To the design office,

We run the parcel hubs of the national postal service. Under our next framework tender we will buy 200 floor-mounted six-axis industrial robot arms a year, to load parcels from belts into roll cages. Price weighs heavily in the award. We want a solid middle-class machine, not a showpiece.

Each arm must carry 40 kg including the gripper, with the load's centre up to 200 mm ahead of the tool face and 150 mm off its axis. Reach is 2,360 mm from the base's turning axis to the wrist centre. The base must turn through at least 300°, and must be physically unable to wind up its own cables if the controls fail. With full load no joint may be slower than 90°/s, and no wrist joint slower than 180°/s. Repeatability of ±0.5 mm is enough.

Our grippers fit ISO 9409-1-100-6-M8. Floor frames are already cast in, with eight M20 studs at (±240, ±180) and (±180, ±240) mm from the centre. Our lifting truck takes 700 kg. The cabinet is a separate purchase with 400 V servo drives. The gripper needs 6 bar air and 24 V signals brought out on the forearm.

The halls are dusty, 5 to 40 °C, and rain drifts in at the dock doors. Work is two shifts a day. In a power cut the arm must hold its load, and it must still know its position after a month switched off. Wrists get knocked, so two fitters must be able to exchange one on site within two hours. ISO 10218-1 applies.

The builder will be a medium-sized automation firm with a general machine shop. At this volume it can't pay for permanent dies, and it can't grind gear teeth.

Regards,
Technical Purchasing, Parcel Hubs

---

## What 40 kg at 2.36 m asks of each joint

The load weighs 392 N. Its centre lies 450 mm ahead of the wrist centre, 250 mm of hand plus the brief's 200 mm, and 150 mm to the side, so 474 mm away. With the arm straight and level, it is up to 0.975 + 1.078 + 0.474 = 2.53 m from the shoulder axis A2, which makes 990 N m. The links add about 2,400 N m, an estimate to be confirmed by weighing.

| Axis | Needed, N m | Rated drive, N m | Reducer, N m | Top speed |
|---|---|---|---|---|
| A1 | acceleration only | 3,100 | 4,900 | 120°/s |
| A2 | about 3,400 | 4,000 | 4,900 | 100°/s |
| A3 | about 1,300 (600 from the load) | 1,600 | 1,600 | 120°/s |
| A4 | 210 | 350 | 490 | 220°/s |
| A5 | 210 | 300 | 412 | 220°/s |
| A6 | 392 N × 0.15 m = 59 | 160 | 167 | 300°/s |

At full reach the inertia about A1 is some 1,000 kg m² (estimate). The peak of 7,800 N m then reaches 120°/s in 1,000 × 2.09 / 7,800 = 0.27 s.

## No balancer at the shoulder

A spring or gas balancer would allow a smaller A2 drive, but it adds a wearing part on 200 arms a year. A 7 kW motor with a 160:1 cycloidal reducer carries the load unaided. A1 takes the same motor and reducer size, so one spare motor serves both. On A1 the tilting moment matters: about 4,700 N m at rest, against 11,000 allowed.

## Motor on the turning axis, cables round it

A1 could have an offset motor, a spur stage and a hollow reducer with the cables in its middle. I put the motor on the axis, straight into a solid reducer. That saves the gear stage, but the harness must go round the column. A rotary energy chain carries it, with its runs at 53 and 301 mm height. The bend radius is 124 mm, eleven times the thickest lead.

A cable wound too far would tear, so A1 has a hard stop. A buffered steel pin under the turret meets a post on the base at 172°, 2° past the working range. At the drive's peak the pin presses with 7,800 / 0.286 = 27 kN. On a 40 × 44 mm blade with a 137 mm lever that gives about 320 MPa, roughly the yield of S355 in a block this thick. A runaway at full speed will bend the post, which is then replaced. Its 2.2 kJ alone bend it about 42 mm, which lets the turret turn 8° further. A motor that keeps pushing bends it more: that travel and the chain's slack for it are still to be worked out, and the blade must be thickened if the chain can't follow. Two ribs and two wings take its load into the iron base.

## Wrist motors above the elbow

Three 4.4 kg motors at the wrist would sit about 1.05 m further out, add 13.2 × 9.81 × 1.05 = 136 N m at A2 and make the hand bulky among roll cages. Above the elbow they have almost no lever on A3. The price is three concentric drives along the forearm:

- **A4, outer tube:** spur gears of 30, 55 and 44 teeth, module 1.5, then 75:1. The pitch line runs at 9.5 m/s, so they get an oil bath.
- **A5, middle tube:** a toothed belt, 36 to 48 teeth, then a mitre pair and 81:1.
- **A6, inner shaft:** a bellows coupling, two mitre pairs, a belt across the hand and 57:1.

The builder can't grind teeth, so the spur gears stay as hobbed and hardened, with each tooth thinned by 0.12 mm. Two meshes give 0.48 mm at the wheel's 33 mm radius. After 75:1 that is about 0.09 mm at the load's centre, which ±0.5 mm can bear. The mitre gears are bought ground.

## A wrist that lifts off

Unbroken shafts from motor to pinion would tie the wrist to the forearm. The A6 shaft would also span 930 mm, and at Ø12 whirl near 1,700 rpm, against 2,850 needed. So both inner drives end in the roll hub. There the span is 618 mm and the whirling speed 3,800 rpm.

The wrist has its own short shafts in a cartridge, joined by a splined and a square sleeve. Sixteen M6 screws hold it. On refitting, the cartridge's collar enters 40 mm before home, then spline, square and dowel in turn, so the wrist's weight is carried before anything must mesh.

## Iron near the floor, aluminium far out

An aluminium upper arm would save about 55 kg, but bend 2.4 times as far at the same section. It is therefore ductile iron, hollow, with the harness inside. It bows outward between its joints. Eighteen M12 screws on a 115 mm radius hold it to A2, even without the six M16 inside them: 18 × 60 kN × 0.15 × 0.115 m = 18.6 kN m, against a peak of 10. Beyond the elbow the castings are aluminium.

| Pieces | Material | Process at 200 a year |
|---|---|---|
| Base, turret, upper arm | ductile iron | sand cast, milled |
| Forearm, wrist housing, hand, side plate | aluminium A356, T6 | sand cast, milled |
| Motor plate, belt housing, slide, lantern | aluminium 6061-T6 | milled |
| Bearing sleeve, cartridge, seal housing | aluminium 6061-T6 | turned |
| Spur gears | 16MnCr5 | turned, hobbed, hardened |
| Roll tube, A6 shaft, front end of the pitch tube, wrist shafts, drive sleeves, idler stud, stop pin, tool flange | 42CrMo4 | turned, milled, hobbed, broached or ground as needed |
| Roll hub, wheel spacer | C45 | turned |
| Stop post; pitch tube and its rear end | S355 | milled; sawn and turned |
| Drum, skirt, box | DC01 sheet | laser cut, rolled or bent |
| Lid, panel, riser covers, conduit bracket | S235 sheet | laser cut, bent where needed |
| Belt cover; chain shelf | aluminium 5052; stainless 304 | laser cut |
| Battery board | FR4 | etched, placed |

Sand casting needs only patterns, not dies. It asks for 1.1° of draft and 3 mm of machining stock. Drum and skirt wrap milled lands, because a raw rim would put their holes off the threads.

Motors, reducers, mitre gears, belts, bearings, seals and the harness are bought.

## Dust, rain and supply lines

Radial seals, O-rings and flange sealant close the gear chambers. The turret's open tub drains through the window for the A2 leads, and the base has two weep holes. Air and signals run with the motor leads to sockets on a forearm bracket. Nothing electric passes A4.

## Building and servicing it

Base and turret are built separately, then joined by screws from below. The upper arm follows, then the forearm with its finished wrist, and last the loom. Glands, jaws and chain brackets open to take it. Spigots centre each link and dowels in radial slots set its angle, so a link fits one way only. Skirt and drum spring open sideways for service.

## Check against the brief

| Target | Verdict |
|---|---|
| 40 kg at the stated offsets | rated torques met on calculation at every axis; link weights to be confirmed, A2's peak to be limited (see below) |
| Reach 2,360 mm | met: 307 + 975 + √(195² + 1,060²) = 2,360; A3 rises 79.6° of its 80° |
| 300° turn, positive stop | turn met: 340°, stop at ±172°; that the stop saves the cables in a runaway isn't shown yet: post travel to be worked out, runaway to be tested |
| 90 and 180°/s | met: slowest joints 100 and 220°/s; at full load and reach, 90°/s takes 3,400 × 1.57 = 5.3 kW at A2; with a quarter lost in the reducer that is 5.3 / 0.75 = 7.1 kW from the 7 kW motor, a slight overload that lasts only while the arm passes level |
| ±0.5 mm | to be tested |
| 700 kg | met by estimate, to be weighed: about 620 kg, though I had aimed at 550 |
| Tool face, floor studs | met: ISO pattern; eight Ø22 holes |
| Air and signals on the forearm | met: a coupling for the 6 bar air and a 12-pole 24 V socket on the bracket |
| Holds in a power cut | met: the A2 brake holds 50 × 160 = 8,000 N m before losses, and the others exceed their loads |
| Position after a month | to be tested: 0.5 mA for 720 h takes 0.36 Ah from the cells |
| Wrist exchange in two hours | to be tested |
| Dust, rain, temperature, two shifts | to be tested; the lives of reducers, bearings and belts to be calculated for the parcel cycle |
| ISO 10218-1 | to be assessed; A2 to A6 rely on the cabinet's safety-rated axis monitor |
| Builder's limits | met: no dies, no gear grinding in house |
| Middle price | not costed; prices for bought units and castings are needed before the bid |

Weak spots:

- At A2's peak of 10,000 N m, the weight of arm and shoulder, some 400 kg at 0.307 m ahead of A1, adds about 1,200 N m and takes the tilting moment past the 11,000 N m that A1 allows. The controller must therefore limit that peak. As the cabinet is a separate purchase, the buyer has yet to be asked to specify this limit and the axis monitor.
- Gripper lines must run outside the wrist. Their guides and slack, clear of the roll cages, are still to be designed.
- The A6 train has many meshes. Shims set the mitre pairs; the total play at the tool must be added up before release.
- The turret and the forearm's gear case have heavy sections, so the first castings are to be cut open.

design.py (build123d, millimetres) builds the pieces and their assembly, and ends with product, the parts list, where each made piece names the folder of its shop programs. Its other words: bodies: what moves as one, the first standing still; joins: how the copies of a body hold; joints: a tree, each at 0 in the pose drawn; couples: gears, screws, belts and cables; cables: drawn only; order: each copy with the way it comes from, and how far; show: about six seconds of the product at work; stands: false if it is held, hung or bolted down; mounted: what a wall, door or bench holds; yearly: how many are made in a year; spec: the ratings, loads, sizes and flows of such a product; drives: what moves each axis; tools: tool points with their payload. Part 1 of 5:

FILE: design.py
"""Six-axis industrial robot arm, 40 kg payload, 2360 mm reach."""
from dataclasses import dataclass, replace
from functools import cache
from math import acos, asin, atan2, cos, degrees, dist, pi, radians, sin, sqrt, tan
from types import SimpleNamespace as Sizes

from build123d import *


# ---------------------------------------------------------------- axes
A2_X, A2_Z = 307, 625
ARM_LENGTH, ARM_LEAN = 975, 40
ELBOW_OFFSET, FOREARM_LENGTH = 195, 1060
HAND_LENGTH, HAND_TILT = 250, 45
PAYLOAD_KG = 40

# ---------------------------------------------------------------- shop standards
DRAFT, STOCK, LEAD = 1.1, 3, 0.8  # casting draft, machining stock, lead-in chamfer
SPOT, RELIEF = 2, 3.5  # depth of a spot face; width of the cleaned rim round a seat
SHEET_EDGE = 0.25  # the rims of sheet that is too large to tumble are deburred by hand to this break
POINT = 140  # drill point
PILOT_PLAY = 0.1  # taken off every spigot
TIGHT, SNUG, SLIDING = 0.01, 0.02, 0.01  # added to bearing journals (k5), taken off bearing seats (N7), added to the seats of floating bearings (H7)
BONDED = 0.025  # added to a seat that holds its bearing by retaining compound
PITCH = {3: 0.5, 4: 0.7, 5: 0.8, 6: 1, 8: 1.25, 10: 1.5, 12: 1.75, 16: 2}
CLEARANCE = {3: 3.4, 4: 4.5, 5: 5.5, 6: 6.6, 8: 9, 10: 11, 12: 13.5, 16: 17.5}
COUNTERBORE = {6: 11, 8: 14.5, 10: 17.5, 12: 20, 16: 26}
CAP_HEAD = {3: (5.5, 2.5), 4: (7, 3), 5: (8.5, 4), 6: (10, 5), 8: (13, 6), 10: (16, 8), 12: (18, 10), 16: (24, 14)}  # ISO 4762: head, key
KEY = {  # DIN 6885-1 by width, and the low form of DIN 6885-3; shaft and hub are the depths of the keyways
    **{w: Sizes(width=w, height=h, shaft=t1, hub=t2) for w, h, t1, t2 in ((4, 4, 2.5, 1.8), (5, 5, 3, 2.3), (6, 6, 3.5, 2.8), (10, 8, 5, 3.3))},
    "low": Sizes(width=5, height=3, shaft=1.9, hub=1.2)}
CLIP = {35: (37, 1.5), 42: (44.5, 1.75), 47: (49.5, 1.75), 75: (78, 2.5), 30: (28.6, 1.5), 45: (42.5, 1.75)}  # DIN 472 (30, 45: DIN 471): groove, thickness
CLIP_PLAY = 0.1
BEARING = {"6801": (12, 21, 5), "6901": (12, 24, 6), "6202": (15, 35, 11), "6004": (20, 42, 12), "6906": (30, 47, 9), "6009": (45, 75, 16), "6912": (60, 85, 13)}  # ISO 15
SEAL = {"Lip": (150, 180, 15), "Input": (60, 75, 8), "Wall": (50, 68, 8), "Roll": (45, 60, 7), "Quill": (30, 47, 7), "Cross": (20, 47, 7), "Pinion": (12, 22, 7)}  # DIN 3760 shaft seals
FLOAT = 2  # end room of a floating bearing
CORD, GROOVE_WIDTH, GROOVE_DEPTH = 3, 4, 2.3  # O-rings
CLINCH = Sizes(d=7.9, height=2, hole=5.4, shank=0.9)  # self-clinching nut M4
GREASE_PLUG = 8  # DIN 906 M8x1: its diameter and length
GREASE_WAY = 7
NOTCH = Sizes(width=6, depth=4, length=24)  # zero notches: a gauge blade drops into both of a joint's when the axis is at zero

# ---------------------------------------------------------------- bought units
# Servo motors with 24 V brake and multi-turn encoder; lengths run back from the flange face.
MAIN_SERVO = Sizes(frame=180, flange=20, pilot=114.3, circle=200, screw=12, notch=36, stator=165, brake=232, shield=240, cap=84, length=293,
                   shaft=35, reach=79, key=10, power=187, signal=265, seal=130)
ELBOW_SERVO = Sizes(frame=130, flange=14, pilot=110, circle=145, screw=8, notch=24, stator=125, brake=177, shield=185, cap=84, length=228,
                    shaft=22, reach=55, key=6, power=140, signal=206, seal=117)
WRIST_SERVO = Sizes(frame=86, flange=12, pilot=80, circle=100, screw=6, notch=14, stator=95, brake=130, shield=182, cap=86, length=182,
                    shaft=16, reach=35, key=5, power=68, signal=156, seal=62, flute=(3, 1.5, 22))
SERVO_PILOT, SERVO_COLLAR, INPUT_WEB = 3, 6, 10
SOCKET = Sizes(block=40, height=22, thread=26, length=12)
PLUG = Sizes(d=31, nut=36, rise=62, run=58, bend=24, sleeve=14, end=84, saddle=(38, 12, 8), flutes=12)
# Cycloidal reducers with their own main bearings and lip seal
MAIN_REDUCER = Sizes(d=330, pilot=280, seat=75, rim=122, case=122, length=125, carrier=262, recess=110, bore=52, circle=304, count=24, screw=12, sunk=13)
ELBOW_REDUCER = Sizes(d=244, pilot=200, seat=67, rim=97, case=97, length=100, carrier=180, recess=70, bore=38, circle=222, count=12, screw=10, sunk=11)
PITCH_REDUCER = Sizes(d=190, pilot=160, seat=34, rim=52, case=73, length=76, carrier=130, recess=50, bore=32, circle=175, count=16, screw=8, sunk=0)
FLANGE_REDUCER = Sizes(d=146, pilot=120, seat=13, rim=35, case=60, length=63, carrier=100, recess=30, bore=20, circle=134, count=16, screw=6, sunk=0)
ROLL_REDUCER = Sizes(d=232, pilot=160, back=587, seat=595, rim=674, spigot=196, case=678, face=682, carrier=150, recess=70, bore=56, socket=30, ring=178, port=606)
SPIGOT = 4  # height of the spigots that centre a link on a carrier
RATIO = {"A1": 141, "A2": 160, "A3": 145, "A4": 75, "A5": 81, "A6": 57}

# ---------------------------------------------------------------- base
FOOT = Sizes(side=530, corner=28, thick=28, relief=215, relief_depth=4, anchor=(240, 180), anchor_d=22, jack=222, dowel=245)
COLUMN = Sizes(foot=158, top=144, wall=11, height=227, deck=24)
DRUM = Sizes(r=256, sheet=1.5, top=288, rim=14, rim_wall=12, tab=226, screw_z=35, seam_x=218, seam_z=(60, 145, 230))
# The drum wraps a milled land of the base's rim, so that its holes meet the threads
DRUM_LAND = Sizes(play=0.1, stock=145, cut=146)
WEEP = Sizes(d=5, angles=(-112, 112))  # what gathers inside the rim leaves under the drum's edge, away from the box
PILLAR = Sizes(x=-243, depth=42, width=140, top=95, screws=50, dowels=22, sunk=17, earth=(-20, 72))
# Two ribs tie the pillar to the column, and two wings along the rim spread its load to the anchors.
BUTTRESS = Sizes(rib=22, wing=(230, 250), wing_angle=43, root=6)
# The post's blade stands the A1 drive's peak (27 kN at the pin, 320 MPa). A runaway at full speed, load and reach (2.2 kJ) bends it
# about 42 mm at 46 to 59 kN; the post is then replaced. At 59 kN the base carries 200 MPa (it yields at 320), and the worst anchor 55 kN.
POST = Sizes(back=-320, front=-276, width=40, top=308, toe=-222, foot=136, heel=135, root=25, ledge=12)
# A rotary energy chain carries the harness round the column: its lower run lies on the foot, its upper one in the turret's underside and,
# where it grows long, on a shelf. The lines lie loose and singly in it, and its bend of R124 is 11 diameters of the thickest.
CHAIN = Sizes(d=48, r=209, pad=43, low=53, high=301, fixed=-125, moving=-135, bend=-10)
ANCHOR = Sizes(length=30, width=76, height=55, axis=28, screws=31, sunk=9)  # the chain's end brackets
SHELF = Sizes(inner=182, outer=236, angle=55, corner=12, sheet=6, screws=(-200, 59))
SPACER = Sizes(flats=13, length=170, thread=6, stud=12)
BOX = Sizes(back=-412, front=-210, half=150, top=262, sheet=2, plate=3, lip=20, relief=6, throat=242, screws=[(-256, 92), (-246, 122)])
INLETS = Sizes(power=(-54, 131), signal=(54, 131), user=(-60, 203), air=(60, 203), large=48, small=20, air_d=16, terminal=(64, 80))
BOARD = Sizes(at=(-345, 0), length=110, width=70, thick=1.6, edge=5, standoff=10, plug=(24, 0, 8), cells=(-20, 2), peg=(6, 23.25), peg_d=2.65)

# ---------------------------------------------------------------- turret
TURRET = Sizes(r=264, lip=296, bottom=312, rim=336, shoulder=(205, 370), crown=376, blend=14, wall=12, seat=277, floor=372, motor=383, web=28, pad=122,
               barrel=178, side=126, a2_seat=-83, a2_motor=45, pocket=158, pilot_depth=35)
TUB_PLAN = [(130, TURRET.side, 120), (-45, 208, 130), (-200, 160, 95)]
TUB_EDGE = [(-88, 445, 190), (-230, 430)]
TUB_TOE = (216, 336)
RISER = Sizes(half=88, hollow=70, top=450, cover=5, front=-188, gland=(-219, -30), sill=(8, 392))
RISER_FRONT = Sizes(sheet=3, half=85, bottom=376, screws=(79, 396))  # it shuts the riser off from the tub
GROMMET = Sizes(y=-42, width=40, height=34, lip=3, holes={"A1": 9, "A2": -9}, drops=(24, 10))  # for the leads of A1 and A2
SIDE_PAD = Sizes(half=138, top=408, front=-170, holes=[(-233, 101), (-214, 131)])  # one each side of the riser
PAD_ROOM = Sizes(roof=20, corner=6)  # the side pads are cored out from the riser's shaft
BUFFER = Sizes(x=286, d=40, height=42, lug=306, half=55, holes=36, edge=7)
STOP_PIN = Sizes(d=32, length=26, collar=2, spigot=30, socket=8)  # the steel inside the buffer
CHAIN_EAR = Sizes(width=36, face=(169, 249))  # a rib across the underside
MARK_LUG = Sizes(x=-301, half=25, pin=-290, pin_d=8, edge=2)
TOP_PAD = Sizes(x=287, y=-85, length=164, width=34, z=820, pitch=60, root=6)
SKIRT = Sizes(sheet=1.5, play=0.1, bottom=265, screw_z=304)
SKIRT_LAND = Sizes(r=TURRET.r - SKIRT.sheet - SKIRT.play, top=TURRET.bottom - SKIRT.sheet)  # milled into the turret's rim, for the skirt to wrap
DRUM_SCREWS, SKIRT_SCREWS = range(-135, 136, 45), range(30, 360, 60)
LEAD_WINDOW = Sizes(d=56, top=446, gutter=2, span=(185, 385))  # it reaches below the tub's floor, and drains it to the outside

# ---------------------------------------------------------------- upper arm (x from A2 to A3)
ARM = Sizes(face=(-133, -130), boss=(161, 120), pocket=(143, 100), rim=6, floor=24, half=(143, 109), blend=150, wall=10,
            bow=1800, outer=(410, -365), inner=(490, -232), edge=9, inner_edge=32, window=(90, 70))
SCOOPS = [Sizes(rim=172, tip=305, depth=20, bay=(62, 86), mouth=(238, -341), slope=26.5, screw=48), Sizes(rim=850, tip=712, depth=19, bay=(54, 78), mouth=(759, -323), slope=18.5, screw=68)]
SCOOP_R, BAY = 200, Sizes(run=85, drop=68, lip=14, slot=22, horn=7.5)
# At each mouth a split jaw, pressed shut by a set screw, grips the conduit's ribs and lines the cored hole
JAW = Sizes(d=50, start=10, end=80, flare=26, hole=51, boss=72, boss_start=25, screw=10, screw_length=16)
JAW_FLAT = Sizes(d=14, below=1)  # cast square to each set screw, just below its top, for the drill to start on
ARM_EARTH = Sizes(boss=24, y=-235)  # behind the lower mouth, through which a driver reaches it
ARM_CLIPS = [(222, 106), (495, 101), (793, 96)]  # for the user's own lines

# ---------------------------------------------------------------- forearm (x from above A3, z from the A4 axis)
FOREARM = Sizes(r=122, taper=(252, 525), neck=92, flange=572, wall=10, barrel=131, rim=50, seat=-97, motor=-6, web=21, pocket=112, flat=-105,
                slant=(85, 106), knee=(208, -118), shell=14, shell_edge=-66, post=(391, 28, 90), top=154, blend=18)
CASE = Sizes(back=128, front=200, near=-25, far=215, bottom=-135, ear=-66, lip=139, wall=186, room=108, step=142, boss=164, plate=12)
ELBOW_RIB = Sizes(half=60, drop=148, y=-106, thick=20)
GUSSET_PANEL = Sizes(rim=12, depth=4)  # sunk into the gusset's far side
EAR_HOLES = [(183, -36), (183, 16)]
CASE_MOUTH = [(-42, -42, 40), (195, -42, 20), (195, 136, 40), (50, 136, 20), (-42, 14, 40)]
# The motor plate is thicker where the oil wets it, so that every thread there is blind.
PLATE_PAD = Sizes(height=8, edge=[(44, -37, 10), (190, -37, 16), (190, 131, 36), (44, 131, 24)])
CASE_ROOM = [(-10, -117, 10), (199, -117, 20), (199, 138, 30), (48, 138, 20), (-10, 80, 10)]
PLATE_EDGE = [(-56, -60, 10), (60, -60, 10), (60, -132, 10), (CASE.far, -132, 10), (CASE.far, 152, 10), (15, 152, 6), (15, 128, 10), (-56, 56, 10)]
GEARS = Sizes(module=1.5, pinion=30, idler=55, wheel=44, angle=34, back=142, width=18, backlash=0.12, hub=34, recess=26, way=54)
STUD = Sizes(d=28, sunk=2, shoulder=20, washer=7, thread=12, passage=29)  # the idler gear's
BELT = Sizes(pitch=5, small=36, large=48, rear=490, hand=385, angle=-26, width=15, thick=2, pulley=19)  # HTD 5M
BELT_SPAN, HAND_SPAN = 139.7, 100  # the first is where the A5 belt is taut
TENSIONER = Sizes(d=28, width=18, foot=2, hub=20, height=24, flats=17, seat=16, throw=1.5, at=(50, 29))  # eccentric roller at mid-setting
BELT_HOUSING = Sizes(thick=29, wall=8, r=57, room=42, access=20, access_at=(58, 14), hood=112, gap=2)
MOTOR_SLIDE = Sizes(block=(74, 182, -130, 0), room=(44, 36), way=66, slack=6, take_up=2, screws=[(122, -9), (166, -9), (92, -120), (166, -120)])  # it tightens the A5 belt
WASHER = Sizes(d=12, bore=6.4, thick=1.6)  # ISO 7089 M6
LANTERN = Sizes(length=50, bore=56)
BRACKET = Sizes(sheet=3, back=22, front=166, side=-48, far=50, neck=(12, 110), drop=72, wall_end=122, lip=120, gland=(58, 110), user=(42, 8), air=(42, 35))
# The A4 tube is located by its bearing alone: its front journal slides in the reducer's input, with a millimetre of end room. Its ends are bored true,
# and its low keys (60 MPa at the peak) leave 3.1 mm of soft wall: only the rear seal's track is hardened, and the wall seal runs on a pressed-on race.
ROLL_TUBE = Sizes(d=52, journal=45, slide=0.025, raw=34, bore=35, bored=(72, 36), start=132, race=25, key=16)
# The sleeve holds a bearing and a seal in the motor plate. Pressing it in closes the bearing's seat, which is bored over size by as much.
SLEEVE = Sizes(d=58, flange=72, front=139, way=42, closure=0.025)
# The A5 tube and the A6 shaft end in the roll hub, each in a floating bearing, and drive the wrist's own shafts through sleeves that slide on a spline and a square.
# Over the 618 mm between its bearings the A6 shaft would whirl at 3800 rpm
PITCH_TUBE = Sizes(d=25, journal=30, bore=20, start=95, shoulder=681)
# The keys on the 30 mm journals are 5 x 5, which leaves 2 mm of wall; at the peak of 11 N m they press with 41 MPa.
TUBE_END = Sizes(d=33, collar=30, socket=25, gap=0.15, key=14, key_at=13.5, land=13)
FLANGE_SHAFT = Sizes(d=12, start=74, end=742, key=18)
# The spline has the full depth and the 20 degree flanks of the gear hob, where DIN 5480 has stub teeth
SPLINE = Sizes(module=1, teeth=28, length=15, relief=25, run_out=9, sleeve=38, lead=(2, 3.5), mouth=2.5)
DRIVE_SQUARE = Sizes(side=9, length=16, sleeve=20, lead=(1.5, 5), mouth=2)  # DIN 10; its pointed end goes into the sleeve at any angle, and is turned home by its flanks
SPLINE_PLAY, SLEEVE_PLAY = 0.03, 0.8
COUPLING = Sizes(d=49, start=44, end=94, hub=16, screw=54)
END_WASHER, GEAR_WASHER = Sizes(d=22, thick=2), Sizes(d=16, thick=1.5)
DOWELS = {"Dowel": (6, 14), "Flange dowel": (8, 16), "Carrier dowel": (10, 20), "Post dowel": (16, 36)}  # ISO 2338
DOWEL_SLOT = Sizes(play=0.02, slack=1)  # a dowel that only sets an angle stands in a slot: its play across, and its room at each end
SEAL_HOUSING = Sizes(r=112, front=728, bore=164, circle=212, port=696)
ROLL_HUB = Sizes(r=92, flange=729, front=753, cup=126, floor=700, circle=164, ramp=(3.5, 10), mark=101.25)

# ---------------------------------------------------------------- wrist and hand (from the wrist centre)
NECK = Sizes(flange=23, root=68, throat=46, throat_x=-82, wall=8, head=95, seat=-100, cone=(-60, -34), barrel=52, shoulder=82, end=102)
# Each mitre gear backs on to a shim, which is picked to set its mesh, and on to a shoulder.
BIG_MITRE = Sizes(module=2.5, teeth=28, face=10, bore=30, key=5, hub=48, hub_end=47, nose=42, back=54, screw=42.5, shim=4, shim_d=35)
SMALL_MITRE = Sizes(module=1.5, teeth=24, face=7, bore=12, key=4, hub=23, nose=0, back=28, screw=0, shim=1, shim_d=16, start=14.5, key_at=21.5, key_length=12)
# Both pinions, their shafts, bearings and seals are built into a cartridge on the bench
# Its collar pilots the wrist in the roll hub's cup: that enters 40 mm from home, the spline 24, the square 16 and the dowel 8.
CARTRIDGE = Sizes(d=76, nose=66, way=79, pilot=78, collar=28, inside=110, ramp=4, thick=8, circle=92, front=54, ring=195, bore=42, mouth=50, seat=(173, 215), pilot_length=16, play=0.03)
QUILL = Sizes(d=35, bore=19, start=29, shoulder=247, land=267, end=291, key_at=44.5)
PINION_SHAFT = Sizes(d=15, shoulder=278, end=316)
CROSS_SHAFT = Sizes(inner=44, outer=75, waist=25, pulley=104, end=121, d=16, key=14, way=39, lip=5)
HAND = Sizes(half=73, back=122, front=175, foot=-122, cheek=(83, 127), r=72, room=58, floor=103, barrel=35, bearing=86, cover=4, circle=65, swept=56, pulley_room=34, roller_room=18, blend=6)
SIDE_PLATE = Sizes(r=85, thick=20, foot=20, ramp=(76, 120), heel=(86, 112), edge=5, rows=(133, 160), pitch=58, dowels=42, carrier=(29, 42))
TOOL_FLANGE = Sizes(d=125, rim=6, body=114, circle=100, recess=63, recess_depth=6, screws=44)  # ISO 9409-1-100-6-M8
CONDUIT, GLAND = 40, Sizes(d=48, length=40, collar=12, ribs=12, thread=40, tail=16, bore=34, slot=14)  # the eleven lines fill 57% of the bore
BRAID = 32  # the sleeve round them inside the upper arm
JUNCTION = Sizes(size=(48, 64, 38))
LEADS = Sizes(main=11, wrist=9, encoder=6, user=8, earth=5)  # diameters of the harness's lines


# ================================================================ frames
def facing(way, at=(0, 0, 0), x=None):
    """A frame at a point, with its z along way."""
    return Plane(at, x_dir=x or ((0, 1, 0) if way[0] else (1, 0, 0)), z_dir=way).location


def up(z, turn=0):
    return Location((0, 0, z), (0, 0, turn))


def polar(r, angle):
    return r * cos(radians(angle)), r * sin(radians(angle))


def tangent(centre, r, point, side):
    """The angle on a circle at which a line from point touches it."""
    return degrees(atan2(point[1] - centre[1], point[0] - centre[0]) + side * acos(r / dist(centre, point)))


def spots(frame, points):
    return [frame * Pos(x, y) for x, y in points]


def ring(frame, circle, count, start=0):
    return spots(frame, [polar(circle / 2, start + 360 * k / count) for k in range(count)])


def groups(frame, r, angles):
    """Three equal groups of holes on a carrier."""
    return spots(frame, [polar(r, 120 * k + a) for k in range(3) for a in angles])


def radial(r, z, angles):
    return [Rot(0, 0, a) * facing(FORE, (r, 0, z)) for a in angles]


FORE, AFT, FAR, NEAR, UP, DOWN = (1, 0, 0), (-1, 0, 0), (0, 1, 0), (0, -1, 0), (0, 0, 1), (0, 0, -1)
PLAN, SIDE, END, FLIP = facing(UP), facing(NEAR), facing(FORE), Rot(180, 0, 0)
AT_ARM = Pos(A2_X, 0, A2_Z) * Rot(0, -90 - ARM_LEAN, 0)
A3_X, A3_Z = A2_X - ARM_LENGTH * sin(radians(ARM_LEAN)), A2_Z + ARM_LENGTH * cos(radians(ARM_LEAN))
AT_FOREARM = Pos(A3_X, 0, A3_Z + ELBOW_OFFSET)
AT_WRIST = AT_FOREARM * Pos(FOREARM_LENGTH, 0, 0)
AT_HAND = AT_WRIST * Rot(0, HAND_TILT, 0)
ELBOW = (0, -ELBOW_OFFSET)

# Motor flanges: z along the shaft, x toward the sockets. Reducers: z from the motor side to the carrier.
A1_MOTOR = facing(DOWN, (0, 0, TURRET.motor), AFT)
A1_SEAT = facing(DOWN, (0, 0, TURRET.seat))
A2_AXIS = facing(NEAR, (A2_X, 0, A2_Z))
A2_MOTOR = facing(NEAR, (A2_X, TURRET.a2_motor, A2_Z), DOWN)
A2_SEAT = A2_AXIS * up(-TURRET.a2_seat, 90 + ARM_LEAN)
A2_MOUTH = A2_SEAT * up(TURRET.side + TURRET.a2_seat)
A3_AXIS = facing(NEAR, (0, 0, -ELBOW_OFFSET))
A3_MOTOR = facing(NEAR, (0, FOREARM.motor, -ELBOW_OFFSET), DOWN)
A3_SEAT = A3_AXIS * up(-FOREARM.seat)
A5_SEAT = facing(NEAR, (0, NECK.seat, 0))
A6_SEAT = facing(FORE, (HAND.front, 0, 0))
ARM_FACES = [facing(FAR, (x, y, 0)) for x, y in zip((0, ARM_LENGTH), ARM.face)]
PLATE_BACK, PAD_FRONT = CASE.back - CASE.plate, CASE.back + PLATE_PAD.height
HOUSING_BACK = PLATE_BACK - BELT_HOUSING.thick
IDLER_SPOT = polar(GEARS.module * (GEARS.wheel + GEARS.idler) / 2, GEARS.angle)
A4_SPOT = polar(GEARS.module * (GEARS.wheel / 2 + GEARS.idler + GEARS.pinion / 2), GEARS.angle)
A5_SPOT = polar(BELT_SPAN, BELT.angle)
IDLER = END * Pos(*IDLER_SPOT, 0) * up(0, GEARS.angle + 180)
IDLER_BEARING_X = GEARS.back + (GEARS.width - BEARING["6202"][2]) / 2
IDLER_WASHER_X = IDLER_BEARING_X + BEARING["6202"][2]
A4_MOTOR = END * Pos(*A4_SPOT, PLATE_BACK)
A5_MOTOR = END * Pos(*A5_SPOT, HOUSING_BACK)
A6_MOTOR = END * up(HOUSING_BACK - LANTERN.length, 90)
ALONG_BELT = END * Rot(0, 0, BELT.angle)
# The belt tensioner's origin is under its screw, and the roller's axis lies one throw along x.
HAND_TENSIONER = facing(FAR) * Pos(TENSIONER.at[0] - TENSIONER.throw, TENSIONER.at[1], HAND.floor - 1)
# The conduit's mouths in the upper arm: z leads into the arm, and x toward its outer face.
MOUTHS = [Pos(*s.mouth) * Rot(0, 0, k * s.slope) * facing((k, 0, 0), x=NEAR) for s, k in zip(SCOOPS, (1, -1))]
ARM_EARTH_SEAT = facing(NEAR, (SCOOPS[0].mouth[0], ARM_EARTH.y, 0))
BUFFER_SEAT = facing(DOWN, (BUFFER.x, 0, TURRET.bottom))
# The chain's end brackets: z leaves the face that each stands on, and x points away from A1.
ANCHORS = [up(CHAIN.pad, CHAIN.fixed) * Pos(CHAIN.r, 0), up(CHAIN.high + ANCHOR.axis, CHAIN.moving) * Pos(CHAIN.r, 0) * FLIP]
NECK_BACK = ROLL_HUB.front - FOREARM_LENGTH
CARTRIDGE_SEAT = facing(AFT, (NECK_BACK - SPIGOT, 0, 0), UP)
PLATE_FACE = NECK.seat - PITCH_REDUCER.length + PITCH_REDUCER.seat
FLANGE_BACK = HAND.front + FLANGE_REDUCER.length - FLANGE_REDUCER.seat


# ================================================================ holes, seats and screws
@dataclass
class Holes:
    """Equal holes; the z of each place points out of the metal."""
    places: list
    d: float
    depth: float
    kind: str = "drill"  # drill, tap or ream
    through: bool = False
    sink: tuple = None  # counterbore: diameter, depth
    cone: float = 0  # countersink diameter
    pitch: float = 0

    def thread(self):
        return self.pitch or PITCH[self.d]

    def core(self):
        if self.kind == "tap":
            return round(self.d - self.thread() + 0.01, 1)
        return round(self.d - (0.5 if self.d > 13 else 0.2), 1) if self.kind == "ream" else self.d

    def drilled(self):
        return self.depth + (0 if self.through or self.kind == "drill" else 2 * self.thread() if self.kind == "tap" else 1)

    def moved(self, frame):
        return replace(self, places=[frame * p for p in self.places])


@dataclass
class Seat:
    """A machined round seat with a lead-in; clip is the depth of a retaining ring's outer face."""
    place: Location
    d: float
    depth: float
    clip: float = 0


@dataclass
class Slots:
    """Equal round-ended slots, each along the x of its place."""
    places: list
    width: float
    length: float
    depth: float


@dataclass
class Screws:
    """Equal screws; each seat lies under a head, grip above the tapped face."""
    seats: list
    size: int
    length: int
    grip: float
    kind: str = "ISO4762"

    def tapped(self, through=0):
        depth = through or self.length - self.grip + 2 * PITCH[self.size]
        return Holes([s * up(-self.grip) for s in self.seats], self.size, depth, "tap", bool(through))

    def cleared(self, sunk=0):
        return Holes([s * up(sunk) for s in self.seats], CLEARANCE[self.size], self.grip + sunk, through=True,
                     sink=(COUNTERBORE[self.size], sunk) if sunk else None, cone=2.24 * self.size if self.kind == "ISO10642" else 0)


def case_screws(seat, unit, length):
    grip = unit.rim - unit.seat - unit.sunk
    return Screws(ring(seat * up(grip), unit.circle, unit.count, 180 / unit.count), unit.screw, length, grip)


def motor_screws(flange, servo, length, spacer=0):
    return Screws(ring(flange * FLIP * up(servo.flange), servo.circle, 4, 45), servo.screw, length, servo.flange + spacer)


def carrier_screws(head, r, angles, size, length):
    grip = ARM.floor - SPOT
    return Screws(groups(head * up(grip), r, angles), size, length, grip)


def corners(x, y):
    return [(x, y), (-x, y), (-x, -y), (x, -y)]


def anchor_screws(frame):
    grip = ANCHOR.height - ANCHOR.sunk
    return Screws(spots(frame * up(grip), [(s * ANCHOR.screws, 0) for s in (-1, 1)]), 6, 55, grip)


def dowels(frame, points, d):
    """Reamed holes for dowels: a tight one in the face below frame, a sliding one above."""
    return [Holes([p * turn for p in spots(frame, points)], size, 1.25 * d, "ream") for turn, size in ((Pos(), d - SNUG), (FLIP, d))]


def slotted(holes, centre):
    """Sliding dowel holes as slots that point at what centres the piece, and so take up the error in that distance."""
    ways = [(place, (place.inverse() * centre).position) for place in holes.places]
    return Slots([place * up(0, degrees(atan2(to.Y, to.X))) for place, to in ways], holes.d + DOWEL_SLOT.play, holes.d + 2 * DOWEL_SLOT.slack, holes.depth)


def hole_and_slot(pair):
    """Where no spigot centres a piece, its first dowel does."""
    first, second = pair.places
    return replace(pair, places=[first]), slotted(replace(pair, places=[second]), first)


OUTER_GROUP, INNER_GROUP = (115, [13 * (k - 2.5) for k in range(6)]), (89, (-10.5, 10.5))
BASE_DECK = facing(DOWN, (0, 0, COLUMN.height))
FLOOR_TOP = FOOT.thick + BOX.sheet
LID_UNDER = BOX.top - BOX.plate
LIP_Y = BOX.half - BOX.lip * 0.6
SPACER_FEET = spots(up(PILLAR.top), [(SHELF.screws[0], s * SHELF.screws[1]) for s in (-1, 1)])
PLATE_SPOTS = [(-48, 50), (-48, -51), (20, -51), (72, -124), (140, -124), (206, -122), (206, -35), (206, 55), (205, 143), (120, 144), (28, 142)]
COVER_SPOTS = [(x + u, v) for x, a in ((0, 180), (HAND_SPAN, 0)) for u, v in (polar(HAND.circle, a + b) for b in (-80, 0, 80))]
EARTH = Pos(PILLAR.x - PILLAR.depth / 2, PILLAR.earth[0], FOOT.thick) * Rot(0, DRAFT, 0) * facing(AFT, (0, 0, PILLAR.earth[1] - FOOT.thick), NEAR)
LUG = Sizes(d=12, thick=0.8, length=22, barrel=6)  # the earth lead's ring terminal
# Cap screws are of class 12.9. All go in with medium threadlocker, which also seals those that reach into oil or grease; the earth screws are locked by their toothed terminals.
SCREWS = {
    "A1 outer screw": carrier_screws(BASE_DECK, *OUTER_GROUP, 12, 40),
    "A1 inner screw": carrier_screws(BASE_DECK, *INNER_GROUP, 16, 45),
    "Stop screw": Screws(spots(up(POST.heel - PILLAR.sunk), [(PILLAR.x, s * PILLAR.screws) for s in (-1, 1)]), 16, 50, POST.heel - PILLAR.sunk - PILLAR.top),
    "Shelf screw": Screws([p * up(SPACER.length + SHELF.sheet) for p in SPACER_FEET], SPACER.thread, 16, SHELF.sheet, "ISO10642"),
    "Anchor screw": anchor_screws(ANCHORS[0]),
    "Hanger screw": anchor_screws(ANCHORS[1]),
    "Stop pin screw": Screws([BUFFER_SEAT * up(STOP_PIN.length)], 16, 50, STOP_PIN.length + STOP_PIN.socket + 0.5),
    "Earth screw": Screws([EARTH * up(LUG.thick)], 6, 10, LUG.thick),
    "Box screw": Screws(spots(up(FLOOR_TOP), [(x, s * y) for x, y in BOX.screws for s in (-1, 1)]), 6, 16, BOX.sheet),
    "Lid screw": Screws(spots(up(BOX.top), [(x, y) for x in (-385, -255) for y in (-LIP_Y, LIP_Y)]), 4, 8, BOX.plate, "ISO10642"),
    "Panel screw": Screws(spots(facing(AFT, (BOX.back, 0, 0)), [(y, -z) for y in (-LIP_Y, LIP_Y) for z in (44, 145, 246)]), 4, 8, BOX.plate),
    "Terminal screw": Screws(spots(facing(AFT, (BOX.back, 0, 0)), [(0, -z) for z in INLETS.terminal]), 5, 8, 0),  # for the two-hole lug of the cell's bonding strap
    "Drum screw": Screws(radial(DRUM.r + DRUM.sheet, DRUM.screw_z, DRUM_SCREWS), 4, 10, DRUM.sheet, "ISO7380"),
    "Seam screw": Screws([facing((0, s, 0), (-DRUM.seam_x, s * (BOX.half + DRUM.sheet), z)) for s in (-1, 1) for z in DRUM.seam_z], 4, 6, DRUM.sheet, "ISO7380"),
    "Board screw": Screws(spots(Pos(*BOARD.at, FOOT.thick + BOARD.standoff + BOARD.thick), corners(BOARD.width / 2 - BOARD.edge, BOARD.length / 2 - BOARD.edge)), 3, 6, BOARD.thick),
    "A1 case screw": case_screws(A1_SEAT, MAIN_REDUCER, 55),
    "A1 motor screw": motor_screws(A1_MOTOR, MAIN_SERVO, 35),
    "A2 case screw": case_screws(A2_SEAT, MAIN_REDUCER, 55),
    "A2 motor screw": motor_screws(A2_MOTOR, MAIN_SERVO, 35),
    "Skirt screw": Screws(radial(TURRET.r, SKIRT.screw_z, SKIRT_SCREWS), 4, 10, SKIRT.sheet, "ISO7380"),
    "Riser screw": Screws(spots(up(RISER.top + RISER.cover), [(x, y) for x in (-232, -200) for y in (-79, 79)]), 5, 16, RISER.cover, "ISO10642"),
    "Front screw": Screws(spots(END * up(RISER.front + RISER_FRONT.sheet), [(s * RISER_FRONT.screws[0], RISER_FRONT.screws[1]) for s in (-1, 1)]), 5, 12, RISER_FRONT.sheet),
    "A2 outer screw": carrier_screws(ARM_FACES[0] * FLIP, *OUTER_GROUP, 12, 40),
    "A2 inner screw": carrier_screws(ARM_FACES[0] * FLIP, *INNER_GROUP, 16, 45),
    "A3 outer screw": carrier_screws(ARM_FACES[1] * FLIP, 70, (-18, 0, 18), 12, 40),
    "A3 inner screw": carrier_screws(ARM_FACES[1] * FLIP, 48, (0,), 12, 40),
    "Arm earth screw": Screws([ARM_EARTH_SEAT * up(LUG.thick)], 6, 10, LUG.thick),
    "A3 case screw": case_screws(A3_SEAT, ELBOW_REDUCER, 40),
    "A3 motor screw": motor_screws(A3_MOTOR, ELBOW_SERVO, 25),
    "Plate screw": Screws([p * FLIP for p in spots(END * up(PLATE_BACK + 6.5), PLATE_SPOTS)], 6, 16, CASE.plate - 6.5),
    "Housing screw": Screws([p * FLIP for p in spots(END * up(HOUSING_BACK + 9), [(84, 14.5), (-47, 16), (-22, -44.5)])], 6, 30, BELT_HOUSING.thick - 9),
    "Slide screw": Screws([p * FLIP for p in spots(END * up(HOUSING_BACK - WASHER.thick), MOTOR_SLIDE.screws)], 6, 40, BELT_HOUSING.thick + WASHER.thick),
    "Idler screw": Screws([IDLER * up(IDLER_WASHER_X + STUD.washer)], 8, 40, IDLER_WASHER_X + STUD.washer - PAD_FRONT + STUD.sunk),
    "Hand tensioner screw": Screws([HAND_TENSIONER * up(TENSIONER.seat)], 6, 25, TENSIONER.seat),
    "A4 motor screw": motor_screws(A4_MOTOR, WRIST_SERVO, 20),
    "A5 motor screw": motor_screws(A5_MOTOR, WRIST_SERVO, 20),
    "A6 motor screw": motor_screws(A6_MOTOR, WRIST_SERVO, 70, LANTERN.length),
    "Bracket screw": Screws(spots(up(CASE.step + BRACKET.sheet), [(x, y) for x in (140, 157) for y in (-15, 3)]), 5, 12, BRACKET.sheet),
    "A4 case screw": Screws(ring(facing(AFT, (FOREARM.flange, 0, 0)), 214, 16), 6, 35, ROLL_REDUCER.seat - FOREARM.flange),
    "Seal housing screw": Screws(ring(END * up(SEAL_HOUSING.front), SEAL_HOUSING.circle, 8, -9), 6, 65, SEAL_HOUSING.front - ROLL_REDUCER.rim),
    "Hub screw": Screws(ring(END * up(ROLL_HUB.floor), 100, 8), 10, 35, ROLL_HUB.floor - ROLL_REDUCER.face),
    "Neck screw": Screws(ring(END * up(NECK_BACK + NECK.flange), ROLL_HUB.circle, 16), 6, 35, NECK.flange),
    "Cartridge screw": Screws(ring(CARTRIDGE_SEAT * up(CARTRIDGE.thick), CARTRIDGE.circle, 6, 30), 5, 20, CARTRIDGE.thick),
    "A5 case screw": case_screws(A5_SEAT, PITCH_REDUCER, 35),
    "A5 carrier screw": Screws(spots(SIDE * up(9 - PLATE_FACE), [(k * SIDE_PLATE.carrier[0], s * SIDE_PLATE.carrier[1]) for k in (-1, 0, 1) for s in (-1, 1)]), 10, 25, 9),
    "Side plate screw": Screws(spots(SIDE * up(11 - HAND.foot), [(x, k * SIDE_PLATE.pitch) for x in SIDE_PLATE.rows for k in (-1, 0, 1)]), 8, 25, 11),
    "Cover screw": Screws(spots(facing(FAR, (0, HAND.cheek[1] + HAND.cover, 0)), COVER_SPOTS), 4, 12, HAND.cover, "ISO10642"),
    "A6 case screw": case_screws(A6_SEAT, FLANGE_REDUCER, 35),
    "Flange screw": Screws(ring(END * up(FLANGE_BACK + 10), TOOL_FLANGE.screws, 6, 30), 8, 25, 10),
}
PLATE_DOWELS = dowels(facing(AFT, (CASE.back, 0, 0)), [(105, 124), (206, -100)], 6)
HOUSING_DOWELS = dowels(facing(AFT, (PLATE_BACK, 0, 0)), [(0, -49.5), (-8, 49)], 6)
SIDE_DOWELS = dowels(SIDE * up(-HAND.foot), [(sum(SIDE_PLATE.rows) / 2, s * SIDE_PLATE.dowels) for s in (-1, 1)], 6)
POST_DOWELS = dowels(up(PILLAR.top), [(PILLAR.x, s * PILLAR.dowels) for s in (-1, 1)], 16)
NECK_DOWELS = dowels(END * up(ROLL_HUB.front), [polar(ROLL_HUB.circle / 2, -ROLL_HUB.mark)], 8)
# A spigot centres each link on its carrier, and dowels in radial slots let it fit one way only. On A5 and A6 two of them back up the screws' grip.
CARRIER_FACES = {"A1": BASE_DECK * up(0, 120), "A2": ARM_FACES[0] * FLIP, "A3": ARM_FACES[1] * FLIP}
CARRIER_DOWELS = {
    **{axis: dowels(CARRIER_FACES[axis], [polar(r, 60)], 10) for axis, r in (("A1", OUTER_GROUP[0]), ("A2", OUTER_GROUP[0]), ("A3", 70))},
    "A4": dowels(END * up(ROLL_REDUCER.face), [polar(60, 22.5)], 10),
    "A5": dowels(SIDE * up(-PLATE_FACE), [polar(50, 0), polar(50, 170)], 10),
    "A6": dowels(END * up(FLANGE_BACK), [polar(38, 0), polar(38, 170)], 8),
}

# Grease goes in on the motor's side of a main reducer and leaves through its carrier, so that the old fill is pushed out of the gears.
OUTLET_R = {"A1": 100, "A2": 100, "A3": 60}
OUTLETS = {axis: CARRIER_FACES[axis] * Pos(-r, 0) for axis, r in OUTLET_R.items()}
KNEE_ANGLE = tangent(ELBOW, FOREARM.barrel, FOREARM.knee, -1)
NIPPLES = {
    "turret": [Pos(0, 108, TURRET.motor), facing(FAR, (A2_X, TURRET.a2_motor, A2_Z + 112))],
    "forearm": [facing(FAR, (-90, FOREARM.motor, -ELBOW_OFFSET))],
}
PORTS = {
    "A1 outlet": ("base", radial(COLUMN.top + 2, COLUMN.height - COLUMN.deck / 2, [60])[0]),  # reached with the drum off
    **{f"{axis} outlet": ("upper arm", OUTLETS[axis] * up(ARM.floor)) for axis in ("A2", "A3")},
    # The spur gears run in 2 litres of ISO VG 150 oil, a good half of their case; the drain is at the bottom of its sump.
    "oil filler": ("forearm", Pos(GEARS.back + GEARS.width / 2, 96, FOREARM.top - 1)),
    "oil drain": ("forearm", A3_AXIS * up(20, KNEE_ANGLE) * facing(FORE, (FOREARM.barrel - 0.5, 91, 0))),
    "A4 inlet": ("forearm", END * radial(ROLL_REDUCER.d / 2, ROLL_REDUCER.port, [ROLL_HUB.mark - 180])[0]),
    "A4 outlet": ("forearm", END * radial(SEAL_HOUSING.r, SEAL_HOUSING.port, [ROLL_HUB.mark + 2])[0]),
    "A5 inlet": ("wrist", facing(DOWN, (0, 15, -NECK.barrel))),
    "A5 outlet": ("wrist", Pos(0, NECK.seat + PITCH_REDUCER.seat, NECK.head)),
    **{f"A6 {name}": ("hand", facing((0, 0, s), (HAND.back + 22, -40, s * HAND.half))) for name, s in (("inlet", -1), ("outlet", 1))},
}


def ports(*names):
    return [PORTS[name][1] for name in names]


def mark(frame, angle, r):
    """A zero notch that runs outward from the radius r."""
    return frame * up(0, angle) * Pos(r + NOTCH.length / 2, 0)


# Zero is: turret ahead (a pin goes through its lug into the post), upper arm upright, forearm square to it, wrist and hand level and in line.
MARKS = Sizes(
    turret=mark(A2_AXIS * up(TURRET.side), 0, MAIN_REDUCER.d / 2 - 5),
    arm=[mark(ARM_FACES[0], 90, ARM.boss[0] - 12), mark(ARM_FACES[1], -90, ARM.boss[1] - 12)],
    forearm=mark(A3_AXIS * up(FOREARM.r), 180, ELBOW_REDUCER.d / 2 - 5),
    seal_housing=mark(up(SEAL_HOUSING.front), ROLL_HUB.mark, ROLL_HUB.r + 2),
    hub=mark(up(ROLL_HUB.front), ROLL_HUB.mark, ROLL_HUB.r - NOTCH.depth),
    wrist=mark(facing(FAR, (0, NECK.shoulder, 0)), -90, NECK.barrel - 8),
    hand=mark(facing(NEAR, (0, HAND.bearing - 1, 0)), 90, HAND.swept - 4),
    flange_case=mark(up(FLANGE_REDUCER.case - FLANGE_REDUCER.seat), 90, FLANGE_REDUCER.carrier / 2 + 4),
    flange=mark(up(FLANGE_BACK) * FLIP, -90, FLANGE_REDUCER.carrier / 2 + 1))


def grease_ways(places, depth):
    return Holes(places, GREASE_PLUG, depth, "tap", True, pitch=1)


# ================================================================ modelling features
def outline(points):
    """A face from corners (x, y) or (x, y, radius)."""
    flat, stops = [Vector(p[0], p[1]) for p in points], []
    for k, p in enumerate(points):
        here = flat[k]
        if len(p) < 3 or not p[2]:
            stops.append((here, None, here))
            continue
        a, b = (flat[k - 1] - here).normalized(), (flat[(k + 1) % len(flat)] - here).normalized()
        half = acos(a.dot(b)) / 2
        stops.append((here + a * (p[2] / tan(half)), here + (a + b).normalized() * (p[2] / sin(half) - p[2]), here + b * (p[2] / tan(half))))
    edges = []
    for (start, middle, end), following in zip(stops, stops[1:] + stops[:1]):
        if middle is not None:
            edges.append(Edge.make_three_point_arc(start, middle, end))
        if (following[0] - end).length > 1e-6:
            edges.append(Edge.make_line(end, following[0]))
    return upright(Face(Wire(edges)))


def upright(face):
    return face if face.normal_at().Z > 0 else -face


def disc(r, x=0, y=0):
    return Face(Wire.make_circle(r, Plane((x, y, 0))))


def oblong(x0, x1, y0, y1, r=0):
    return outline([(x0, y0, r), (x1, y0, r), (x1, y1, r), (x0, y1, r)])


def square(side, r=0):
    return oblong(-side / 2, side / 2, -side / 2, side / 2, r)


def path(*stops):
    """A face through points; a pair of points is an arc through the first to the second."""
    edges, here = [], stops[0]
    for stop in (*stops[1:], stops[0]):
        arc = isinstance(stop[0], tuple)
        end = stop[1] if arc else stop
        if dist(here, end) > 1e-6:
            edges.append(Edge.make_three_point_arc(here, *stop) if arc else Edge.make_line(here, end))
        here = end
    return upright(Face(Wire(edges)))


def on_circle(centre, r, angle):
    return centre[0] + r * cos(radians(angle)), centre[1] + r * sin(radians(angle))


def hull(r0, r1, span):
    """The band round two wheels, the second one span along x."""
    a, far = degrees(acos((r0 - r1) / span)), (span, 0)
    return path(polar(r0, a), ((-r0, 0), polar(r0, -a)), on_circle(far, r1, -a), ((span + r1, 0), on_circle(far, r1, a)))


def bend_ring(centre, r, t, start, end):
    """The section of a bend: inner radius r, from one angle to the other."""
    middle = (start + end) / 2
    return path(on_circle(centre, r, start), (on_circle(centre, r, middle), on_circle(centre, r, end)), on_circle(centre, r + t, end),
                (on_circle(centre, r + t, middle), on_circle(centre, r + t, start)))


def merged(first, *others):
    return first.fuse(*others).clean().faces()[0]


def rounded(face, points, r):
    """The face with its corners nearest to points rounded."""
    return face.fillet_2d(r, [face.vertices().sort_by_distance(p)[0] for p in points])


def prism(face, frame, start, end, mode=Mode.ADD, taper=0):
    extrude(frame * up(start) * face, amount=abs(end - start), dir=Plane(frame).z_dir * (1 if end > start else -1), taper=taper, mode=mode)


def turned(profile, frame=PLAN, mode=Mode.ADD):
    """Revolves corners (radius, z) about the z of frame."""
    revolve(frame * Rot(90, 0, 0) * outline(profile), Axis(frame.position, Plane(frame).z_dir), mode=mode)


def steps(*rows, bore=0):
    """The profile of a stepped shaft: its start, then (diameter, end) for each step; both ends have a lead-in."""
    start, *rows = rows
    points, z = [(bore / 2, start), (rows[0][0] / 2 - LEAD, start)], start + LEAD
    for d, end in rows:
        points += [(d / 2, z), (d / 2, end)]
        z = end
    return points[:-1] + [(d / 2, z - LEAD), (d / 2 - LEAD, z), (bore / 2, z)]


def shaft(start, *rows, bore=0, lead=LEAD):
    """As steps, with a lead-in on every outside corner; a low step is all lead-in."""
    points, z = [(bore / 2, start)], start
    for before, (d, end), after in zip((0, *(d for d, _ in rows)), rows, (*(d for d, _ in rows[1:]), 0)):
        r = d / 2
        points += [(r, z + r - before / 2)] if 0 < d - before <= 2.01 else [(r - lead, z), (r, z + lead)] if d > before else [(r, z)]
        points += [(r, end - lead), (r - lead, end)] if d > after else [(r, end)]
        z = end
    return points + [(bore / 2, z)]


def drafted(face, frame, below, above):
    """A prism that leans in both ways from the parting at frame."""
    with BuildPart() as body:
        for end in (-below, above):
            prism(face, frame, 0, end, taper=DRAFT)
    return body.part


def hole_profile(h):
    r, tip = h.core() / 2, 0 if h.through else h.core() / 2 / tan(radians(POINT / 2))
    mouth = [(h.d / 2, 0)]
    if h.sink:
        mouth = [(h.sink[0] / 2, 0), (h.sink[0] / 2, -h.sink[1]), (h.d / 2, -h.sink[1])]
    if h.cone:
        mouth = [(h.cone / 2, 0), (h.d / 2, (h.d - h.cone) / 2)]
    floor = [] if h.drilled() == h.depth else [(r, -h.depth), (r, -h.drilled())]
    return [(0, 0), *mouth, (h.d / 2, -h.depth), *floor, (0, -h.drilled() - tip)]


def drill(*patterns):
    for h in patterns:
        tool = Solid.revolve(Rot(90, 0, 0) * outline(hole_profile(h)), 360, Axis.Z)
        add([p * tool for p in h.places], mode=Mode.SUBTRACT)


def bore(*seats):
    for s in seats:
        r, groove = s.d / 2, []
        if s.clip:
            d, thick = CLIP[round(s.d)]
            groove = [(r, CLIP_PLAY - s.clip), (d / 2, CLIP_PLAY - s.clip), (d / 2, -s.clip - thick), (r, -s.clip - thick)]
        turned([(0, 0), (r + LEAD, 0), (r, -LEAD), *groove, (r, -s.depth), (0, -s.depth)], s.place, Mode.SUBTRACT)

def face_off(frame, r, height=12, spigot=0):
    """Machines a round face at frame, leaving a spigot of that nominal diameter."""
    s = (spigot - PILOT_PLAY) / 2
    middle = [(s, 0), (s, SPIGOT - LEAD), (s - LEAD, SPIGOT), (0, SPIGOT)][::-1] if spigot else [(0, 0)]
    turned([*middle, (r, 0), (r, height), (0, height)], frame, Mode.SUBTRACT)


def relieve(*seats):
    """Cleans the cast face round each seat's mouth."""
    for s in seats:
        face_off(s.place, round(s.d) / 2 + RELIEF, STOCK + 1)


def seal_groove(frame, inner):
    r = (inner + CORD) / 2
    prism(disc(r + GROOVE_WIDTH / 2) - disc(r - GROOVE_WIDTH / 2), frame, -GROOVE_DEPTH, 0, Mode.SUBTRACT)


def key_face(width, length):
    return hull(width / 2, width / 2, length - width).moved(Pos((width - length) / 2, 0))


def mill_slots(*patterns):
    for s in patterns:
        for place in s.places:
            prism(key_face(s.width, s.length), place, -s.depth, 0, Mode.SUBTRACT)


def notch(*places, depth=NOTCH.depth):
    for place in places:
        prism(key_face(NOTCH.width, NOTCH.length), place, -depth, STOCK, Mode.SUBTRACT)


def neck_down(d, start, end):
    """A groove in a shaft along z, down to the diameter d."""
    prism(disc(d) - disc(d / 2), PLAN, start, end, Mode.SUBTRACT)


def key_frame(d, key, z):
    """The floor of a keyway on the +x side of a shaft along z."""
    return facing(FORE, (d / 2 - KEY[key].shaft, 0, z), UP)


def hub_bore(d, key, start, end, frame=PLAN):
    prism(merged(disc(d / 2), oblong(0, d / 2 + KEY[key].hub, -KEY[key].width / 2, KEY[key].width / 2)), frame, start, end, Mode.SUBTRACT)


def seam(part, first, second, tolerance=0.01):
    """The edges of part along which two of its bodies meet."""
    skins = [Shell(body.faces()) for body in (first, second)]
    return [e for e in part.edges() if all(skin.distance_to(e @ 0.5) < tolerance for skin in skins)]


# ================================================================ base
BASE_HOLES = Sizes(
    anchors=Holes(spots(up(FOOT.thick), corners(*FOOT.anchor) + corners(*FOOT.anchor[::-1])), FOOT.anchor_d, FOOT.thick, through=True),
    jacks=Holes(spots(up(FOOT.thick), corners(FOOT.jack, FOOT.jack)), 16, FOOT.thick, "tap", True),
    dowels=Holes(spots(up(FOOT.thick), corners(FOOT.dowel, FOOT.dowel)), 12, FOOT.thick, "ream", True),
    carrier=[SCREWS[n].cleared(SPOT) for n in ("A1 outer screw", "A1 inner screw")],
    top=[SCREWS["Stop screw"].tapped(), SCREWS["Box screw"].tapped(FOOT.thick), SCREWS["Anchor screw"].tapped()],
    spacers=Holes(SPACER_FEET, SPACER.thread, SPACER.stud + 3, "tap"),
    weeps=Holes(radial(DRUM.r, FOOT.thick + WEEP.d / 2 + 0.5, WEEP.angles), WEEP.d, DRUM.rim_wall + 1, through=True),
    pins=POST_DOWELS[0],
    outlet=[Holes([OUTLETS["A1"] * FLIP], GREASE_WAY, COLUMN.deck / 2 + 5), Holes(ports("A1 outlet"), GREASE_WAY, COLUMN.top + 1 - OUTLET_R["A1"]),
            Holes(ports("A1 outlet"), GREASE_PLUG, 10, "tap", pitch=1)],
    rim=SCREWS["Drum screw"].tapped(DRUM.rim_wall + 1),
    earth=SCREWS["Earth screw"].tapped())
BASE_SLOT = slotted(CARRIER_DOWELS["A1"][1], BASE_DECK)
PILLAR_FACE = oblong(-FOOT.side / 2 - 20, SHELF.screws[0] + 20, -PILLAR.width, PILLAR.width)


def buttress():
    """The stop post's pillar with its ribs and wings."""
    b, (inner, outer), half = BUTTRESS, BUTTRESS.wing, PILLAR.width / 2
    pillar = oblong(PILLAR.x - PILLAR.depth / 2, PILLAR.x + PILLAR.depth / 2, -half, half)
    ribs = [oblong(PILLAR.x, 0, *sorted((s * (half - b.rib), s * half))) for s in (-1, 1)]
    plan = merged(pillar, *ribs, bend_ring((0, 0), inner, outer - inner, 180 - b.wing_angle, 180 + b.wing_angle), disc(COLUMN.foot - 4))
    plan = plan.fillet_2d(b.root + 2, [v for v in plan.vertices() if v.X < 0])
    tip, top, low = outer * sin(radians(b.wing_angle)), PILLAR.top + STOCK, FOOT.thick + DRUM.rim
    with BuildPart() as body:
        prism(square(2 * FOOT.side), PLAN, FOOT.thick / 2, FOOT.thick)
        prism(plan, PLAN, FOOT.thick, top + 1, taper=DRAFT)
        fillet([e for e in body.edges().filter_by_position(Axis.Z, FOOT.thick, FOOT.thick) if e.length < FOOT.side * 1.9], b.root)
        slope = [(tip + 20, 0), (tip + 20, low - 4), (tip - 10, low - 4), (half + 4, top)]
        prism(outline([*slope, *[(-y, z) for y, z in slope[::-1]]]), END, -FOOT.side / 2 + 0.5, 0, Mode.INTERSECT)
    return body.part


@cache
def base_outside():
    top = COLUMN.height + STOCK
    with BuildPart() as base:
        prism(square(FOOT.side + 1, FOOT.corner), PLAN, -STOCK, FOOT.thick, taper=DRAFT)
        pilot = MAIN_REDUCER.recess / 2 + STOCK
        turned([(0, FOOT.thick), (COLUMN.foot + 20, FOOT.thick), (COLUMN.foot + 6, FOOT.thick + 4, 14), (COLUMN.foot, FOOT.thick + 20, 20), (COLUMN.top, top),
                (pilot + 2, top), (pilot, top + SPIGOT), (0, top + SPIGOT)])
        prism(disc(DRUM.r) - disc(DRUM.r - DRUM.rim_wall), PLAN, FOOT.thick, FOOT.thick + DRUM.rim, taper=DRAFT)  # the rim that the drum is screwed to
        prism(bend_ring((0, 0), DRUM.r - STOCK, 2 * STOCK, -DRUM_LAND.stock, DRUM_LAND.stock), PLAN, FOOT.thick, FOOT.thick + DRUM.rim, taper=DRAFT)
        add(buttress())
        prism(oblong(COLUMN.foot - 8, DRUM.r - 8, -ANCHOR.length / 2 - 4, ANCHOR.length / 2 + 4, 4), up(0, CHAIN.fixed), FOOT.thick, CHAIN.pad, taper=DRAFT)
    return base.part


@cache
def base_core():
    deck = COLUMN.height - COLUMN.deck
    with BuildPart() as core:
        turned([(0, -40), (FOOT.relief - 2, -40), (FOOT.relief + 2, -STOCK), (FOOT.relief - 4, FOOT.relief_depth, 6), (COLUMN.foot - COLUMN.wall + 2, FOOT.relief_depth, 12),
                (COLUMN.top - COLUMN.wall + 1, deck, 5), (0, deck)])
    return core.part


def make_base():
    with BuildPart() as base:
        add(base_outside())
        add(base_core(), mode=Mode.SUBTRACT)
        prism(square(2 * FOOT.side), PLAN, -2 * STOCK, 0, Mode.SUBTRACT)
        face_off(up(COLUMN.height), COLUMN.foot, spigot=MAIN_REDUCER.recess)
        prism(PILLAR_FACE, up(PILLAR.top), 0, STOCK + 1, Mode.SUBTRACT)
        prism(bend_ring((0, 0), DRUM.r - DRUM_LAND.play, 2 * STOCK, -DRUM_LAND.cut, DRUM_LAND.cut), up(FOOT.thick), 0, DRUM.rim + 1, Mode.SUBTRACT)
        drill(BASE_HOLES.anchors, BASE_HOLES.jacks, BASE_HOLES.dowels, *BASE_HOLES.carrier, *BASE_HOLES.top, BASE_HOLES.pins, *BASE_HOLES.outlet,
              BASE_HOLES.spacers, BASE_HOLES.rim, BASE_HOLES.weeps, BASE_HOLES.earth)
        mill_slots(BASE_SLOT)
    return base.part


# ================================================================ turret
A2_CENTRE = (A2_X, A2_Z)
TURRET_SEATS = Sizes(
    a1_case=Seat(A1_SEAT, MAIN_REDUCER.pilot, TURRET.pilot_depth + 8),
    a1_motor=Seat(A1_MOTOR * FLIP, MAIN_SERVO.pilot, TURRET.web + 1),
    a2_case=Seat(A2_SEAT, MAIN_REDUCER.pilot, TURRET.pilot_depth + 8),
    a2_motor=Seat(A2_MOTOR * FLIP, MAIN_SERVO.pilot, TURRET.web + 1),
    stop_pin=Seat(BUFFER_SEAT, STOP_PIN.spigot, STOP_PIN.socket + 0.5))
EAR_FACE = ANCHORS[1] * Pos(-CHAIN.r, 0)
EAR_PAD = oblong(*CHAIN_EAR.face, -CHAIN_EAR.width / 2 - 10, CHAIN_EAR.width / 2 + 10, 10)
TURRET_HOLES = Sizes(
    below=[SCREWS["A1 case screw"].tapped(), SCREWS["Stop pin screw"].tapped(24),
           Holes(spots(BUFFER_SEAT * up(1), [(0, s * BUFFER.holes) for s in (-1, 1)]), 10, 33, "tap", True),  # for the user's limiting stops
           Holes([facing(DOWN, (MARK_LUG.pin, 0, TURRET.bottom + 2))], MARK_LUG.pin_d, 27, "ream", True)],
    above=[SCREWS["A1 motor screw"].tapped(), SCREWS["Riser screw"].tapped(), grease_ways(NIPPLES["turret"][:1], TURRET.web),
           Holes(spots(up(TOP_PAD.z), [(TOP_PAD.x + k * TOP_PAD.pitch, TOP_PAD.y) for k in (-1, 0, 1)]), 8, 12, "tap"),
           Holes(spots(up(SIDE_PAD.top), [(x, s * y) for x, y in SIDE_PAD.holes for s in (-1, 1)]), 8, 12, "tap")],
    near=[SCREWS["A2 case screw"].tapped()],
    far=[SCREWS["A2 motor screw"].tapped(), grease_ways(NIPPLES["turret"][1:], TURRET.web)],
    rim=SCREWS["Skirt screw"].tapped(TURRET.wall + 1),
    chain=SCREWS["Hanger screw"].tapped(),
    front=SCREWS["Front screw"].tapped())
TOE_ANGLE = tangent(A2_CENTRE, TURRET.barrel, TUB_TOE, 1)
EDGE_ANGLE = tangent(A2_CENTRE, TURRET.barrel, TUB_EDGE[0][:2], -1) % 360


def tub_plan(inset=0):
    half = [(A2_X + 2 * TURRET.barrel, TURRET.side, 0), *TUB_PLAN]
    face = outline([*half, *[(x, -y, r) for x, y, r in half[::-1]]])
    return upright(Face(face.outer_wire().offset_2d(-inset, Kind.INTERSECTION))) if inset else face


def riser_plan(r, half, front):
    x = -sqrt(r * r - half * half)
    return path((front, half), (x, half), ((-r, 0), (x, -half)), (front, -half))


def side_pad_face(side):
    """What is machined of a side pad: all but a strip along the walls of riser and tub."""
    points = [(-TURRET.r - 20, RISER.half + 1), (-205, RISER.half + 1), (-187, SIDE_PAD.half + 18), (-TURRET.r - 20, SIDE_PAD.half + 18)]
    return outline([(x, side * y, 9) for x, y in points])
